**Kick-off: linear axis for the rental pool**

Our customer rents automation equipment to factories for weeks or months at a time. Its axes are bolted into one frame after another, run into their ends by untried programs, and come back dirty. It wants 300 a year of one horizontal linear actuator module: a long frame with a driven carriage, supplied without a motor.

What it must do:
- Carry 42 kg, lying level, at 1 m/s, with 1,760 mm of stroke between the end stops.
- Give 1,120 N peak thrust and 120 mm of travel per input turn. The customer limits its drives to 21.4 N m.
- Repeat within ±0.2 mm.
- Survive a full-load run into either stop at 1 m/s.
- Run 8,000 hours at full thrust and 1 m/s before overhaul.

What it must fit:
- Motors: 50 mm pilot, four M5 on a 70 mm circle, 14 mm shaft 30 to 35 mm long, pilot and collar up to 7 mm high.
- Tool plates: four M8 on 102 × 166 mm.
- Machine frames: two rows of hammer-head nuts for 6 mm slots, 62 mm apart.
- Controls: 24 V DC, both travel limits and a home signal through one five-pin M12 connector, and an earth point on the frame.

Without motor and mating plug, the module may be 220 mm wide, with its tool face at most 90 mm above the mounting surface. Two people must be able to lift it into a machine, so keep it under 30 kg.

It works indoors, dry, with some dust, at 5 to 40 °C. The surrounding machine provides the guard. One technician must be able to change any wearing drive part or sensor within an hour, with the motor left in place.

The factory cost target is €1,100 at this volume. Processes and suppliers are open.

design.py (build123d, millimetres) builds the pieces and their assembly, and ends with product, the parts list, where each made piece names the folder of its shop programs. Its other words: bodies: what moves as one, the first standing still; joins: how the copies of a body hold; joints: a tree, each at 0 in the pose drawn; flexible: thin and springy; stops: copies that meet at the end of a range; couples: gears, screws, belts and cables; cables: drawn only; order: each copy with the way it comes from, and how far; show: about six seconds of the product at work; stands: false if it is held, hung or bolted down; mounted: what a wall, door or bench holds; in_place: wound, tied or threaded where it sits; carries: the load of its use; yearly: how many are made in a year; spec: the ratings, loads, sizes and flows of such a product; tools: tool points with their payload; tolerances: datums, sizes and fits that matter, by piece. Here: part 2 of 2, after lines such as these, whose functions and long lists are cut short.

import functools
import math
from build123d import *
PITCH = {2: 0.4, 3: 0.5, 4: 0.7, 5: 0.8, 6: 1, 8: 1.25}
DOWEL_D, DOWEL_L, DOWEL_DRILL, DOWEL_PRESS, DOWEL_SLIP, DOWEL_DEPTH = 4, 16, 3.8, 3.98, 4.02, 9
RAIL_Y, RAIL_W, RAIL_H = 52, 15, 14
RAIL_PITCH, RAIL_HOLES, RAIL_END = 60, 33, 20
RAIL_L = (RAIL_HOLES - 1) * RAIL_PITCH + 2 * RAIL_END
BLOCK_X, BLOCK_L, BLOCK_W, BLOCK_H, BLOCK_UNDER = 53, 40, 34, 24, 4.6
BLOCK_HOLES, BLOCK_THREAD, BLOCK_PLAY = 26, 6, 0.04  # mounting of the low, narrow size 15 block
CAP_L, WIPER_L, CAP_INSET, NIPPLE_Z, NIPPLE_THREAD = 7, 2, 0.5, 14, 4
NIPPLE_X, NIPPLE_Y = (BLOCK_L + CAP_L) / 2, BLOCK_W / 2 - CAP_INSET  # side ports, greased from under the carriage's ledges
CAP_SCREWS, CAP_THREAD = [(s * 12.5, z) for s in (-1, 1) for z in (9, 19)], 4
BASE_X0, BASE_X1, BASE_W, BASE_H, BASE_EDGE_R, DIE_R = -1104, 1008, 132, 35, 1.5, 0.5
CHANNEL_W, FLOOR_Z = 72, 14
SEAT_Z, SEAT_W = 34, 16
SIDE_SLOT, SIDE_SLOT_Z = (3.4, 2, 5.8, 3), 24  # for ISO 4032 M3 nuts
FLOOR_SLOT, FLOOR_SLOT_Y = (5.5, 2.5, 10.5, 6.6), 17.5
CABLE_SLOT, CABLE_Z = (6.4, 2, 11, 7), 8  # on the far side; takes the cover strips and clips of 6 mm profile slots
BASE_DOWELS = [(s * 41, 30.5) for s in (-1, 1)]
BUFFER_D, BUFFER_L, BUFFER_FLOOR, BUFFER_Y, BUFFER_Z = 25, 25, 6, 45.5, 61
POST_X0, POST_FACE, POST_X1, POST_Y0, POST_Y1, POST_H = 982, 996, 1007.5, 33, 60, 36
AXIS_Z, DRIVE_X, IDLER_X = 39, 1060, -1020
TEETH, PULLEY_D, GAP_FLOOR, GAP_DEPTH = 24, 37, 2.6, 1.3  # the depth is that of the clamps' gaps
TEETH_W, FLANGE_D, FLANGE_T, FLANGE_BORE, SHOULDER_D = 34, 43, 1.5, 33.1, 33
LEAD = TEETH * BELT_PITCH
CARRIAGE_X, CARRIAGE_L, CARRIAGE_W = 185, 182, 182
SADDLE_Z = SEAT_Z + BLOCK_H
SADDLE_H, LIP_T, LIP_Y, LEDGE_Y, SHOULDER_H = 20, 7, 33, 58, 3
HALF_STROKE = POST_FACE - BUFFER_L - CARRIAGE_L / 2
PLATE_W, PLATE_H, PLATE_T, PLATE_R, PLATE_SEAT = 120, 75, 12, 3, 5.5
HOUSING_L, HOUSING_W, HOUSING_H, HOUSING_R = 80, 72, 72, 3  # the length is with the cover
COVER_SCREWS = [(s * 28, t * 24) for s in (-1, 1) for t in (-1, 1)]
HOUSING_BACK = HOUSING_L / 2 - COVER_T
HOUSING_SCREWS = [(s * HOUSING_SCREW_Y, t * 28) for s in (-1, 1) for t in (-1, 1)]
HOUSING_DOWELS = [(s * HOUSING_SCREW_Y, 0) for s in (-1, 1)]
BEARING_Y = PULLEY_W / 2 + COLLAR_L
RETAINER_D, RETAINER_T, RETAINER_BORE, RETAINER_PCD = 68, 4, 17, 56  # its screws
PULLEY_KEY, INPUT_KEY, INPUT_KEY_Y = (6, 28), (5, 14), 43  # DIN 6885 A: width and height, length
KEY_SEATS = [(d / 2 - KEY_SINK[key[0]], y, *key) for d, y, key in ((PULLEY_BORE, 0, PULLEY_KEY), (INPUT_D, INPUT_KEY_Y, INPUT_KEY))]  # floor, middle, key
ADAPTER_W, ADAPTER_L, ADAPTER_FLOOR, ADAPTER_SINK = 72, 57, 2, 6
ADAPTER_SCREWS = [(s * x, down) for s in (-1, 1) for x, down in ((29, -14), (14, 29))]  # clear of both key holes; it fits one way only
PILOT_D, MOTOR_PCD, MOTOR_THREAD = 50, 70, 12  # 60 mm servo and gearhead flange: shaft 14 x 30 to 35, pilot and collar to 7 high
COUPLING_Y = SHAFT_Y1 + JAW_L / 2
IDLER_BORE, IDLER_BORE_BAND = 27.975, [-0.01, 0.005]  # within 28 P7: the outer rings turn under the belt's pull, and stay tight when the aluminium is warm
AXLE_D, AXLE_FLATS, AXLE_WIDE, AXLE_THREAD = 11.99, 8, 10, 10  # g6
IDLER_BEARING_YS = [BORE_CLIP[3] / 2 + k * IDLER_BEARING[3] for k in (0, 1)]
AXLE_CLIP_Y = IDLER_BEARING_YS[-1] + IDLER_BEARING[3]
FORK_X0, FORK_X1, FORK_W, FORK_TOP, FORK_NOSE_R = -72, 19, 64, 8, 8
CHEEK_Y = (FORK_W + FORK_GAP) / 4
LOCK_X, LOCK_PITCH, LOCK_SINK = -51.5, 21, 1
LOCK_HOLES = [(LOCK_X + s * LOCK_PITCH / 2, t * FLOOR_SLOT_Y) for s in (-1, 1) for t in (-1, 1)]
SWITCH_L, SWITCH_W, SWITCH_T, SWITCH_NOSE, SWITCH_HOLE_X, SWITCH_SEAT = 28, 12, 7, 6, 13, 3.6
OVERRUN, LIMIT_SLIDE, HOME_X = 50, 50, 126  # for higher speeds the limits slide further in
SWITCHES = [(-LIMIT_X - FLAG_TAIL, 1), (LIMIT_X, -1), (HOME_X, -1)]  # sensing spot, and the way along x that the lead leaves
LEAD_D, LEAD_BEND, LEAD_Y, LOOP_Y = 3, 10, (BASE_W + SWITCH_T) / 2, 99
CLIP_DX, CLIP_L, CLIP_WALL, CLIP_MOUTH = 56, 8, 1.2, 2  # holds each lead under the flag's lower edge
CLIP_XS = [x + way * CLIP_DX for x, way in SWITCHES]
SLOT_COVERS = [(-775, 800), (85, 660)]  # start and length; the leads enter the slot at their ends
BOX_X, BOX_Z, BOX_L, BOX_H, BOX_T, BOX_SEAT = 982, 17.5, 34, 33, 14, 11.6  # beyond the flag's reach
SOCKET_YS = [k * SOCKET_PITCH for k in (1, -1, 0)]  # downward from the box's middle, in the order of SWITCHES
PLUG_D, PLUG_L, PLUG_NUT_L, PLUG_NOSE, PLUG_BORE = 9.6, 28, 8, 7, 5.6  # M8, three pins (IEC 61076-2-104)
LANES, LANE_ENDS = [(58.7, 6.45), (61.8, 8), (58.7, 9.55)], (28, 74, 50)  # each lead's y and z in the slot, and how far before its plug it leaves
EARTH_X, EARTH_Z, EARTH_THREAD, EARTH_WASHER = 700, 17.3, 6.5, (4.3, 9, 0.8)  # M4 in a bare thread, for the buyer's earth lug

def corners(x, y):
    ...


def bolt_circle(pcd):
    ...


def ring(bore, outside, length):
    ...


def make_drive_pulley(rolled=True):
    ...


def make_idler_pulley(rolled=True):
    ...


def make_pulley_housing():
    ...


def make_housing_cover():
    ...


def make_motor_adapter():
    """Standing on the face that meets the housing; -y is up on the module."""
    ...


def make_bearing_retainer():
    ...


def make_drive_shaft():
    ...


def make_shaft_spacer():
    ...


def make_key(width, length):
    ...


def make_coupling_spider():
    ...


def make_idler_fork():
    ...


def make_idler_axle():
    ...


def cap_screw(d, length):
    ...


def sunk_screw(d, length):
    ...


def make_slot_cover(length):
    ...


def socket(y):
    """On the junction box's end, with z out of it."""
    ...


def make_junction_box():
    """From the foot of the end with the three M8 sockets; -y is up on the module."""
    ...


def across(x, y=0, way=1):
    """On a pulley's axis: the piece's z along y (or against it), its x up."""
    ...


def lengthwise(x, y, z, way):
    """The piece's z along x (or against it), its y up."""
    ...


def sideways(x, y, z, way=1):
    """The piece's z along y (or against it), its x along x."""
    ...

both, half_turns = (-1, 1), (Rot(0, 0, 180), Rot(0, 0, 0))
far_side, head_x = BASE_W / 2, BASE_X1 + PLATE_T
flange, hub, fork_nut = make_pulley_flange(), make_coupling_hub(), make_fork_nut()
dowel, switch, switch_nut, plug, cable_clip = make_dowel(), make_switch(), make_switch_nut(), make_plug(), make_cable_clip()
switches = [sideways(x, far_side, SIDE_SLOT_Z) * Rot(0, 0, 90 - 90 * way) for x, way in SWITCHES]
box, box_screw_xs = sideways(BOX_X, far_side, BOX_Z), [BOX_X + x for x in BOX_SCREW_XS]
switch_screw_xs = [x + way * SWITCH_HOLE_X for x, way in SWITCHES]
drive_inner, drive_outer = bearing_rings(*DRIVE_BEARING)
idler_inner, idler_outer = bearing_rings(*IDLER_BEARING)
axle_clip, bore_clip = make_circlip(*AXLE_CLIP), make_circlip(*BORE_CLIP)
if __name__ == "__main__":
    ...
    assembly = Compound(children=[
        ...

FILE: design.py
        *[lengthwise(x - DOWEL_L / 2, y, z, 1) * dowel for x in (BASE_X0, BASE_X1) for y, z in BASE_DOWELS],  # Dowel
        *[lengthwise(head_x - DOWEL_L / 2, y, AXIS_Z + z, 1) * dowel for y, z in HOUSING_DOWELS],  # Dowel
        Pos(DRIVE_X, 0, AXIS_Z) * make_pulley_housing(),  # Pulley housing-1
        *[lengthwise(head_x - PLATE_SEAT, y, AXIS_Z + z, -1) * cap_screw(6, 20) for y, z in HOUSING_SCREWS],  # Housing screw
        lengthwise(DRIVE_X + HOUSING_BACK, 0, AXIS_Z, 1) * make_housing_cover(),  # Housing cover-1
        *[lengthwise(DRIVE_X + HOUSING_L / 2, y, AXIS_Z + z, 1) * sunk_screw(3, 10) for y, z in COVER_SCREWS],  # Cover screw
        across(DRIVE_X) * make_drive_pulley(),  # Drive pulley-1
        *[across(x, s * TEETH_W / 2, s) * flange for x in (DRIVE_X, IDLER_X) for s in both],  # Pulley flange
        across(DRIVE_X) * make_drive_shaft(),  # Drive shaft-1
        across(DRIVE_X) * Pos(KEY_SEATS[0][0], 0, 0) * make_key(*PULLEY_KEY),  # Pulley key-1
        across(DRIVE_X, INPUT_KEY_Y) * Pos(KEY_SEATS[1][0], 0, 0) * make_key(*INPUT_KEY),  # Input key-1
        across(DRIVE_X, -BEARING_Y) * make_shaft_spacer(),  # Shaft spacer-1
        *[across(DRIVE_X, s * BEARING_Y, s) * drive_inner for s in both],  # Drive bearing inner ring
        *[across(DRIVE_X, s * BEARING_Y, s) * drive_outer for s in both],  # Drive bearing outer ring
        across(DRIVE_X, -HOUSING_W / 2, -1) * make_bearing_retainer(),  # Bearing retainer-1
        *[across(DRIVE_X, -HOUSING_W / 2, -1) * Pos(x, y, RETAINER_T) * sunk_screw(4, 12) for x, y in bolt_circle(RETAINER_PCD)],  # Retainer screw
        *[across(DRIVE_X, COUPLING_Y, -s) * hub for s in both],  # Coupling hub
        across(DRIVE_X, COUPLING_Y) * make_coupling_spider(),  # Coupling spider-1
        sideways(DRIVE_X, HOUSING_W / 2, AXIS_Z) * make_motor_adapter(),  # Motor adapter-1
        *[sideways(DRIVE_X + x, HOUSING_W / 2 + ADAPTER_L - ADAPTER_SINK, AXIS_Z - down) * cap_screw(5, 60) for x, down in ADAPTER_SCREWS],  # Adapter screw
        Pos(IDLER_X, 0, AXIS_Z) * make_idler_fork(),  # Idler fork-1
        *[Pos(IDLER_X + LOCK_X, s * FLOOR_SLOT_Y, FLOOR_Z - FLOOR_SLOT[1]) * fork_nut for s in both],  # Fork nut
        *[Pos(IDLER_X + x, y, AXIS_Z + FORK_TOP - LOCK_SINK) * cap_screw(5, 40) for x, y in LOCK_HOLES],  # Fork lock screw
        *[lengthwise(BASE_X0 - PLATE_SEAT, s * CHEEK_Y, AXIS_Z, -1) * cap_screw(6, 30) for s in both],  # Tension bolt
        across(IDLER_X) * make_idler_axle(),  # Idler axle-1
        *[Pos(IDLER_X, s * CHEEK_Y, AXIS_Z + AXLE_FLATS / 2) * cap_screw(4, 16) for s in both],  # Axle screw
        across(IDLER_X) * make_idler_pulley(),  # Idler pulley-1
        *[across(IDLER_X, s * y, s) * idler_inner for s in both for y in IDLER_BEARING_YS],  # Idler bearing inner ring
        *[across(IDLER_X, s * y, s) * idler_outer for s in both for y in IDLER_BEARING_YS],  # Idler bearing outer ring
        *[across(IDLER_X, s * AXLE_CLIP_Y, s) * axle_clip for s in both],  # Axle circlip
        across(IDLER_X, -IDLER_BEARING_YS[0]) * bore_clip,  # Bore circlip-1
        *[place * switch for place in switches[:2]],  # Limit sensor
        switches[2] * switch,  # Home sensor-1
        *[sideways(x, far_side + SWITCH_SEAT, SIDE_SLOT_Z) * cap_screw(3, 8) for x in switch_screw_xs],  # Sensor screw
        *[sideways(x, far_side - SIDE_SLOT[1], SIDE_SLOT_Z, -1) * switch_nut for x in switch_screw_xs + box_screw_xs],  # Sensor nut
        *[sideways(x, far_side, CABLE_Z) * cable_clip for x in CLIP_XS],  # Cable clip
        sideways(SLOT_COVERS[0][0], far_side, CABLE_Z) * make_slot_cover(SLOT_COVERS[0][1]),  # Long slot cover-1
        sideways(SLOT_COVERS[1][0], far_side, CABLE_Z) * make_slot_cover(SLOT_COVERS[1][1]),  # Short slot cover-1
        box * make_junction_box(),  # Junction box-1
        *[sideways(x, far_side + BOX_SEAT, SIDE_SLOT_Z) * cap_screw(3, 16) for x in box_screw_xs],  # Box screw
        *[box * socket(y) * plug for y in SOCKET_YS],  # Sensor plug
        sideways(EARTH_X, far_side, EARTH_Z) * ring(*EARTH_WASHER),  # Earth washer-1
        sideways(EARTH_X, far_side + EARTH_WASHER[2], EARTH_Z) * cap_screw(4, 6),  # Earth screw-1
    ])


# ---------------------------------------------------------------- product

def copies(name, last, first=1):
    return [f"{name}-{k}" for k in range(first, last + 1)]


def made(folder, material, finish, **more):
    return {"folder": folder, "material": material, "finish": finish, **more}


def thread(male, d, start, end, pitch=None):
    return {"male": male, "d": d, "pitch": pitch or PITCH[d], "from": start, "to": end}


def put(what, way=None, travel=0):
    step = {"put": [what] if isinstance(what, str) else what}
    return {**step, "from": way, "travel": travel} if way else step


def bearing(name, k):
    return [f"{name} bearing inner ring-{k}", f"{name} bearing outer ring-{k}"]


def sensor_lead(k):
    """From a switch down to its clip, into the cable slot and along it in a lane of its own, and out to its plug. All slack lies flat, under the flag's edge."""
    (x, way), clip, bend, along = SWITCHES[k], CLIP_XS[k], LEAD_BEND, [SWITCHES[k][1], 0, 0]
    (y, z), tail, plug = LANES[k], BOX_X - PLUG_L, [BASE_W / 2 + BOX_T / 2, BOX_Z - SOCKET_YS[k]]
    free = clip + way * CLIP_L
    points = [([x + way * (SWITCH_L - SWITCH_NOSE), LEAD_Y, SIDE_SLOT_Z], along), ([clip - way * CLIP_L / 2, LEAD_Y, CABLE_Z], along), ([free, LEAD_Y, CABLE_Z], along)]
    if x == HOME_X:  # a loop, so that the switch can be set along its slot
        points += [([free - bend, LEAD_Y + bend, CABLE_Z], FAR), ([free - bend, LOOP_Y - bend, CABLE_Z], FAR), ([free - 2 * bend, LOOP_Y, CABLE_Z], LEFT),
                   ([free - 3 * bend, LOOP_Y - bend, CABLE_Z], NEAR), ([free - 3 * bend, y + bend, z], NEAR), ([free - 2 * bend, y, z], RIGHT)]
    elif way < 0:  # a bight, which rolls along as the switch is set further in
        points += [([free - 4 * bend, y + 2 * bend, z], LEFT), ([free - 5 * bend, y + bend, z], NEAR), ([free - 4 * bend, y, z], RIGHT)]
    else:
        points += [([free + 2.5 * bend, y, z], RIGHT)]
    leave = tail - LANE_ENDS[k]
    points.append(([leave, y, z], RIGHT))
    if plug[1] >= BOX_Z:  # it rises to its plug beyond the flag's reach
        points.append(([leave + 2.5 * bend, LEAD_Y, z], RIGHT))
    if plug[1] > BOX_Z:
        points.append(([tail - 2.5 * bend, LEAD_Y, BOX_Z - 2], RIGHT))
    points.append(([tail, *plug], RIGHT))
    return {"d": LEAD_D, "finish": "black rubber", "through": [["frame", p, way] for p, way in points]}


LEFT, RIGHT, NEAR, FAR, ABOVE, BELOW = [-1, 0, 0], [1, 0, 0], [0, -1, 0], [0, 1, 0], [0, 0, 1], [0, 0, -1]
ALLOY, BLACK, PALE, DARK_STEEL, ZINC = "aluminium 6061-T6", "black anodised", "#d0cbc0 anodised", "blackened steel", "zinc steel"
BLOCK = "linear guide block size 15, low and narrow, four ball rows, light preload"
COUPLING = "jaw coupling size 19, 40 x 50, clamp hubs with 14 mm keyed bores, 64 Shore D spider with 20 mm bore, 26 N m"
TRAVEL = [-HALF_STROKE - CARRIAGE_X, HALF_STROKE - CARRIAGE_X]
PAYLOAD_KG, THRUST, INPUT_TORQUE, STOP_FORCE = 42, 1120, 21.4, 5500  # thrust and torque are the peak that the buyer's drive is limited to

product = {
    "name": "Belt-driven linear module with two profile rails",
    "yearly": 300,
    "pieces": {
        "Base": made("base", "aluminium 6063-T6", "anodised aluminium"),
        "Nut strip": made("nut_strip", "mild steel S235", "steel"),
        "Stop post": made("stop_post", "steel C45", DARK_STEEL),
        "Second stop post": made("second_stop_post", "steel C45", DARK_STEEL),
        "Saddle": made("saddle", ALLOY, PALE),
        "Bridge plate": made("bridge_plate", ALLOY, PALE),
        "Pressure plate": made("pressure_plate", ALLOY, PALE),
        "Clamp plate": made("clamp_plate", ALLOY, PALE),
        "Flag": made("flag", "mild steel S235", ZINC),
        "Idler end plate": made("idler_end_plate", ALLOY, BLACK),
        "Drive end plate": made("drive_end_plate", ALLOY, BLACK),
        "Pulley housing": made("pulley_housing", ALLOY, BLACK),
        "Housing cover": made("housing_cover", "aluminium 5052-H32", BLACK),
        "Motor adapter": made("motor_adapter", ALLOY, BLACK),
        "Bearing retainer": made("bearing_retainer", ALLOY, BLACK),
        "Drive pulley": made("drive_pulley", ALLOY, "aluminium", set=True),
        "Idler pulley": made("idler_pulley", ALLOY, "aluminium", set=True),
        "Pulley flange": made("pulley_flange", "steel DC01", DARK_STEEL),
        "Drive shaft": made("drive_shaft", "steel C45", "steel"),
        "Shaft spacer": made("shaft_spacer", "free-cutting steel 11SMnPb30", DARK_STEEL),
        "Idler fork": made("idler_fork", ALLOY, BLACK),
        "Fork nut": made("fork_nut", "mild steel S235", ZINC),
        "Idler axle": made("idler_axle", "steel C45", DARK_STEEL),
        "Rail": {"bought": f"profile rail size 15 x {RAIL_L}, hardened and ground", "material": "steel", "finish": "steel", "grams": 2690},
        "Guide block": {"bought": BLOCK, "material": "steel", "finish": "steel", "grams": 150,
                        "threads": [thread(False, 4, [x, y, BLOCK_H], [x, y, BLOCK_H - BLOCK_THREAD]) for x, y in corners(BLOCK_HOLES / 2, BLOCK_HOLES / 2)]
                        + [thread(False, 2, [s * BLOCK_L / 2, y, z], [s * (BLOCK_L / 2 - CAP_THREAD), y, z]) for s in (-1, 1) for y, z in CAP_SCREWS]},
        "Block cap": {"bought": BLOCK, "material": "acetal (POM)", "finish": "black plastic", "grams": 7,
                      "threads": [thread(False, 4, [NIPPLE_X, s * NIPPLE_Y, NIPPLE_Z], [NIPPLE_X, s * (NIPPLE_Y - NIPPLE_THREAD - 1), NIPPLE_Z]) for s in (-1, 1)]},
        "Grease nipple": {"bought": BLOCK, "material": "steel", "finish": ZINC, "grams": 1, "threads": [thread(True, 4, [0, 0, 0], [0, 0, -NIPPLE_THREAD])]},
        "Belt": {"bought": "timing belt 32 AT5, polyurethane with steel cords, open length of 4280", "material": "TPU", "finish": "#b9bba6 plastic", "grams": 460},
        "Buffer": {"bought": "polyurethane buffer 25 x 25, counterbored for M4, 90 Shore A", "material": "TPU", "finish": "black rubber", "grams": 13},
        "Coupling hub": {"bought": COUPLING, "material": "aluminium", "finish": "aluminium", "grams": 58},
        "Coupling spider": {"bought": COUPLING, "material": "TPU", "finish": "green plastic", "grams": 9},
        "Pulley key": {"bought": "parallel key DIN 6885 A {0} x {0} x {1}".format(*PULLEY_KEY), "material": "steel", "finish": "steel", "grams": 7.5},
        "Input key": {"bought": "parallel key DIN 6885 A {0} x {0} x {1}".format(*INPUT_KEY), "material": "steel", "finish": "steel", "grams": 2.5},
        "Drive bearing inner ring": {"bought": "BEARING 6204"},  # 6204-2RS
        "Drive bearing outer ring": {"bought": "BEARING 6204"},
        "Idler bearing inner ring": {"bought": "BEARING 6001"},  # 6001-2RS C3
        "Idler bearing outer ring": {"bought": "BEARING 6001"},
        "Axle circlip": {"bought": "circlip DIN 471 12 x 1", "material": "spring steel", "finish": DARK_STEEL, "grams": 0.7, "flexible": True},
        "Bore circlip": {"bought": "circlip DIN 472 28 x 1.2", "material": "spring steel", "finish": DARK_STEEL, "grams": 1.9, "flexible": True},
        "Limit sensor": {"bought": "flat inductive proximity sensor 12 x 7 x 28, 24 V PNP normally closed, range 4 mm, with lead and M8 plug", "material": "PBT", "finish": "black plastic", "grams": 20},
        "Home sensor": {"bought": "flat inductive proximity sensor 12 x 7 x 28, 24 V PNP normally open, range 4 mm, with lead and M8 plug", "material": "PBT", "finish": "black plastic", "grams": 20},
        "Sensor plug": {"bought": "M8 plug, 3 pins, moulded on the sensor's lead, 60 V 3 A", "material": "PVC", "finish": "black plastic", "grams": 5,
                        "threads": [thread(True, 8, [0, 0, 0], [0, 0, -PLUG_NOSE], 1)]},
        "Junction box": {"bought": "sensor distributor, three M8 sockets to one M12 connector with 5 pins, 30 V 2 A", "material": "PBT", "finish": "black plastic", "grams": 35,
                         "threads": [thread(False, 8, [0, y, BOX_T / 2], [PLUG_NOSE + 1, y, BOX_T / 2], 1) for y in SOCKET_YS]},
        "Cable clip": {"bought": "cable clip for 6 mm profile slots, 3 mm cable", "material": "TPE", "finish": "black plastic", "grams": 0.3},
        **{name: {"bought": f"cover strip for 6 mm profile slots, cut to {length}", "material": "TPE", "finish": "black plastic", "grams": round(0.017 * length)}
           for name, (_, length) in zip(("Long slot cover", "Short slot cover"), SLOT_COVERS)},
        "Dowel": {"bought": "ISO2338 4x16"},
        "Clamp dowel": {"bought": "ISO2338 4x16"},
        "Rail screw": {"bought": "ISO4762 M4x16", "finish": DARK_STEEL},
        "Cap screw": {"bought": "ISO4762 M2x10", "finish": DARK_STEEL},
        "Stop screw": {"bought": "ISO4762 M6x45", "finish": ZINC},  # class 10.9, at 12 N m
        "Stop foot screw": {"bought": "ISO4762 M6x16", "finish": DARK_STEEL},  # class 10.9, at 12 N m
        "Buffer screw": {"bought": "ISO4762 M4x16", "finish": DARK_STEEL},
        "Inner block screw": {"bought": "ISO4762 M4x8", "finish": DARK_STEEL},
        "Outer block screw": {"bought": "ISO4762 M4x20", "finish": DARK_STEEL},
        "Bridge screw": {"bought": "ISO10642 M4x12", "finish": DARK_STEEL},
        "Clamp screw": {"bought": "ISO10642 M4x20", "finish": DARK_STEEL},
        "Jaw screw": {"bought": "ISO10642 M4x16", "finish": DARK_STEEL},
        "Flag screw": {"bought": "ISO4762 M3x8", "finish": DARK_STEEL},
        "End plate screw": {"bought": "ISO4762 M5x20", "finish": DARK_STEEL},
        "Housing screw": {"bought": "ISO4762 M6x20", "finish": DARK_STEEL},
        "Cover screw": {"bought": "ISO10642 M3x10", "finish": DARK_STEEL},
        "Retainer screw": {"bought": "ISO10642 M4x12", "finish": DARK_STEEL},
        "Adapter screw": {"bought": "ISO4762 M5x60", "finish": DARK_STEEL},
        "Fork lock screw": {"bought": "ISO4762 M5x40", "finish": ZINC},
        "Tension bolt": {"bought": "ISO4762 M6x30", "finish": DARK_STEEL},
        "Axle screw": {"bought": "ISO4762 M4x16", "finish": DARK_STEEL},
        "Sensor screw": {"bought": "ISO4762 M3x8", "finish": DARK_STEEL},
        "Sensor nut": {"bought": "ISO4032 M3"},
        "Box screw": {"bought": "ISO4762 M3x16", "finish": DARK_STEEL},
        "Earth screw": {"bought": "ISO4762 M4x6", "finish": ZINC},
        "Earth washer": {"bought": "ISO7089 M4"},
    },
    "bodies": {
        "frame": ["Base-1"],
        "carriage": [*copies("Guide block", 4), *copies("Block cap", 8), *copies("Cap screw", 32), *copies("Grease nipple", 4), *copies("Saddle", 2),
                     *copies("Inner block screw", 8), *copies("Outer block screw", 8), "Bridge plate-1", *copies("Bridge screw", 8),
                     *copies("Pressure plate", 2), *copies("Clamp plate", 2), *copies("Clamp screw", 8), *copies("Clamp dowel", 4),
                     *copies("Jaw screw", 4), "Flag-1", *copies("Flag screw", 2)],
        "input shaft": ["Drive shaft-1", "Drive pulley-1", *copies("Pulley flange", 2), "Pulley key-1", "Input key-1", "Shaft spacer-1",
                        *copies("Drive bearing inner ring", 2), *copies("Coupling hub", 2), "Coupling spider-1"],
        "idler": ["Idler pulley-1", *copies("Pulley flange", 4, 3), *copies("Idler bearing outer ring", 4), "Bore circlip-1"],
    },
    "joins": [
        *[[c, "Idler end plate-1", "press"] for c in copies("Dowel", 2)],
        *[[c, "Drive end plate-1", "press"] for c in copies("Dowel", 6, 3)],
        *[[c, f"Pressure plate-{k}", "press"] for k in (1, 2) for c in copies("Clamp dowel", 2 * k, 2 * k - 1)],
        *[["Drive pulley-1", c, "stake"] for c in copies("Pulley flange", 2)],
        *[["Idler pulley-1", c, "stake"] for c in copies("Pulley flange", 4, 3)],
        *[[c, "Drive shaft-1", "press"] for c in ["Drive pulley-1", *copies("Drive bearing inner ring", 2)]],
        *[[c, "Idler pulley-1", "press"] for c in copies("Idler bearing outer ring", 4)],
        *[[c, "Idler axle-1", "snap"] for c in copies("Axle circlip", 2)],
        ["Bore circlip-1", "Idler pulley-1", "snap"],
        *[[c, "Base-1", "snap"] for c in [*copies("Cable clip", 3), "Long slot cover-1", "Short slot cover-1"]],
        ["Coupling hub-1", "Drive shaft-1", "clamp"],
    ],
    "joints": [
        {"name": "travel", "type": "slide", "on": "frame", "moves": "carriage", "at": [CARRIAGE_X, 0, SEAT_Z + RAIL_H], "axis": RIGHT, "range": TRAVEL},
        {"name": "input", "type": "hinge", "on": "frame", "moves": "input shaft", "at": [DRIVE_X, 0, AXIS_Z], "axis": FAR,
         "range": [x * 360 / LEAD for x in TRAVEL]},
        {"name": "idler", "type": "hinge", "on": "frame", "moves": "idler", "at": [IDLER_X, 0, AXIS_Z], "axis": FAR},
    ],
    "stops": [{"joint": "travel", "at": at, "between": [f"Saddle-{saddle}", f"Buffer-{buffer}"]}
              for k, at in enumerate(TRAVEL, 1) for saddle, buffer in ((k, k), (3 - k, k + 2))],
    "couples": [
        {"follows": "travel", "drive": "input", "ratio": LEAD / 360, "between": ["Clamp plate-2", "Drive pulley-1"], "belt": "Belt-1"},
        {"follows": "idler", "drive": "input", "between": ["Idler pulley-1", "Drive pulley-1"], "belt": "Belt-1"},
    ],
    "tolerances": {"Idler pulley": {"features": [{"at": [0, 0, s * IDLER_BEARING_YS[1]], "d": IDLER_BORE, "size": IDLER_BORE_BAND} for s in (-1, 1)]}},
    "stands": False,
    "mounted": ["Base-1"],  # bolted down by its foot slots; belt and carriage are open, so the machine round it has the guard
    "tools": [{"on": "Saddle-1", "at": [CARRIAGE_X, 0, SADDLE_Z + SADDLE_H], "payload_kg": PAYLOAD_KG}],  # the load is bolted to both saddles
    "carries": [{"on": copies("Saddle", 2), "newtons": round(PAYLOAD_KG * 9.81)}],
    # One supply rail: 24 V DC, 0.1 A, from the buyer's controller, on pins 1 (+) and 3 (0 V) of the junction box's M12 connector (2 A).
    # Each sensor has a lead of 3 x 0.14 mm2 with its own M8 plug in that box: idler-end limit on pin 2, drive-end limit on pin 4, home on pin 5.
    # Motor, brake, encoder and stop button are the buyer's, and are wired to the buyer's servo drive.
    "cables": [sensor_lead(k) for k in range(len(SWITCHES))],
    # All screws but the tension bolts and the earth screw are set with medium thread locker, which no join names
    "order": [
        put("Base-1"),
        put(copies("Nut strip", 2), RIGHT, 2030),
        put(copies("Stop post", 2), ABOVE, 50),  # tongue and screws set each strip along its slot, before the rail locks it
        put(copies("Stop foot screw", 2) + copies("Stop screw", 2), ABOVE, 60),
        *[put(f"Sensor nut-{k}", RIGHT, 1970) for k in (1, 3, 2, 4, 5)],
        put("Home sensor-1", FAR, 30),
        put("Sensor screw-3", FAR, 35),
        put(copies("Rail", 2), ABOVE, 20),
        put(copies("Rail screw", 2 * RAIL_HOLES), ABOVE, 30),  # the far rail's are tightened last, as the finished carriage runs along it
        *[{"group": f"block {k}", "steps": [  # as its maker delivers it
            put(f"Guide block-{k}"), put(f"Block cap-{2 * k - 1}", inward, 15), put(copies("Cap screw", 8 * k - 4, 8 * k - 7), inward, 20),
            put(f"Block cap-{2 * k}", outward, 15), put(copies("Cap screw", 8 * k, 8 * k - 3), outward, 20), put(f"Grease nipple-{k}", NEAR if k < 3 else FAR, 10)]}
          for k, (inward, outward) in enumerate([(RIGHT, LEFT), (LEFT, RIGHT)] * 2, 1)],
        *[put(f"@block {k}", RIGHT, 930) for k in (1, 2)],  # over the end of each rail that has no post yet
        *[put(f"@block {k}", LEFT, 1390) for k in (4, 3)],
        put(copies("Second stop post", 2), ABOVE, 50),
        put(copies("Stop foot screw", 4, 3) + copies("Stop screw", 4, 3), ABOVE, 60),
        {"group": "far saddle", "steps": [put("Saddle-2"), put("Flag-1", BELOW, 20), put(copies("Flag screw", 2), BELOW, 50)]},
        put("@far saddle", ABOVE, 60),
        put("Saddle-1", ABOVE, 30),
        put(copies("Inner block screw", 8) + copies("Outer block screw", 8), ABOVE, 30),
        {"group": "drive pulley", "steps": [put("Drive pulley-1"), put("Pulley flange-1", NEAR, 10), put("Pulley flange-2", FAR, 10)]},
        {"group": "shaft", "steps": [
            put("Drive shaft-1"), put("Pulley key-1", ABOVE, 10), put("@drive pulley", NEAR, 60), put("Shaft spacer-1", NEAR, 25),
            put(bearing("Drive", 1), NEAR, 25), put(bearing("Drive", 2), FAR, 40), put("Input key-1", ABOVE, 25)]},
        {"group": "drive plate", "steps": [put("Drive end plate-1"), put(copies("Dowel", 4, 3), LEFT, 15), put(copies("Dowel", 6, 5), RIGHT, 15)]},
        {"group": "drive head", "steps": [put("Pulley housing-1"), put("@drive plate", LEFT, 15), put(copies("Housing screw", 4), LEFT, 40)]},
        put("@drive head", RIGHT, 20),
        put(copies("End plate screw", 8, 5), RIGHT, 115),
        put("Motor adapter-1", FAR, 70),
        put(copies("Adapter screw", 4), FAR, 80),
        put("@shaft", NEAR, 150),  # pulley and flanges pass through the bearing seat
        put("Bearing retainer-1", NEAR, 35),
        put(copies("Retainer screw", 4), NEAR, 45),
        put(["Coupling hub-1", "Coupling spider-1", "Coupling hub-2"], FAR, 65),
        {"group": "idler pulley", "steps": [put("Idler pulley-1"), put("Pulley flange-3", NEAR, 10), put("Pulley flange-4", FAR, 10)]},
        {"group": "axle", "steps": [put("Idler axle-1"), put("Axle circlip-2", FAR, 20)]},
        {"group": "idler", "steps": [  # the bearings are pressed by their outer rings before the axle goes in
            put("@idler pulley"), put("Bore circlip-1", NEAR, 25), *[put(bearing("Idler", k), NEAR if k < 3 else FAR, 25) for k in (1, 2, 3, 4)],
            put("@axle", FAR, 60), put("Axle circlip-1", NEAR, 20)]},
        {"group": "fork", "steps": [  # the nuts hang on their slack screws, and go wherever the fork goes
            put("Idler fork-1"), put("@idler", ABOVE, 40), put(copies("Axle screw", 2), ABOVE, 40),
            put(copies("Fork lock screw", 4), ABOVE, 60), put(copies("Fork nut", 2), BELOW, 15)]},
        put("@fork", LEFT, 115),
        {"group": "idler plate", "steps": [put("Idler end plate-1"), put(copies("Dowel", 2), RIGHT, 15)]},
        put("@idler plate", LEFT, 20),
        put(copies("End plate screw", 4), LEFT, 35),
        {"put": ["Belt-1"], "in_place": "threaded"},  # straight out through the housing's open back, and in again over the pulley
        put("Housing cover-1", RIGHT, 10),
        put(copies("Cover screw", 4), RIGHT, 20),
        *[{"put": [f"Clamp plate-{k}"], "path": [[0, 0, -GAP_DEPTH], [s * CARRIAGE_L, 0, 0], [0, -CARRIAGE_W, 0]]} for k, s in ((1, -1), (2, 1))],  # its teeth are counted in the open
        *[{"group": f"pressure plate {k}", "steps": [put(f"Pressure plate-{k}"), put(copies("Clamp dowel", 2 * k, 2 * k - 1), BELOW, 20)]} for k in (1, 2)],
        *[put(f"@pressure plate {k}", ABOVE, 30) for k in (1, 2)],
        put(copies("Jaw screw", 4), ABOVE, 35),
        put("Bridge plate-1", ABOVE, 20),
        put(copies("Clamp screw", 8) + copies("Bridge screw", 8), ABOVE, 30),
        # To 1120 N a run, so that no run goes slack at full thrust: 1 m of belt then rings at 51 Hz. The bolts stay under its pull, which keeps them tight.
        put(copies("Tension bolt", 2), LEFT, 45),  # the fork's lock screws are tightened after them
        *[put(f"{name}-{k}", way, 35) for k, way in ((1, RIGHT), (2, LEFT), (3, RIGHT), (4, LEFT)) for name in ("Buffer", "Buffer screw")],
        put([*copies("Limit sensor", 2), "Junction box-1"], FAR, 30),
        put(copies("Sensor screw", 2) + copies("Box screw", 2), FAR, 35),
        put(copies("Sensor plug", 3), LEFT, 15),  # the leads are laid into the open slot from the side
        put([*copies("Cable clip", 3), "Long slot cover-1", "Short slot cover-1"], FAR, 35),
        put("Earth washer-1", FAR, 30),
        put("Earth screw-1", FAR, 35),
    ],
    "show": [{"move": {"input": x * 360 / LEAD}, "seconds": seconds}
             for x, seconds in ((TRAVEL[1] - 1.2 * OVERRUN, 1.3), (TRAVEL[0] + 1.2 * OVERRUN, 2.5), (TRAVEL[0] / 2, 1.1), (0, 1.1))],
    "spec": {
        "size": [2216, (CARRIAGE_W + HOUSING_W) / 2 + ADAPTER_L, SADDLE_Z + SADDLE_H],
        "grams": 25500,
        "volts": 24,
        "mates": [["Motor adapter-1", f"PCD {MOTOR_PCD}"]],
        "work": [{"drive": "input", "by": "motor", "out": "travel", "travel": 2 * HALF_STROKE, "newtons": THRUST, "rated": 1000 * INPUT_TORQUE}],
        "loads": [{"joint": "input", "newton_metres": INPUT_TORQUE}, {"on": "Drive pulley-1", "newtons": 3 * THRUST, "way": LEFT},
                  {"on": "Idler pulley-1", "newtons": 3 * THRUST, "way": RIGHT}, {"on": "Clamp plate-2", "newtons": 2 * THRUST, "way": RIGHT},
                  {"on": "Stop post-1", "newtons": STOP_FORCE, "way": LEFT, "at": [-POST_FACE, -BUFFER_Y, BUFFER_Z]}],
    },
}
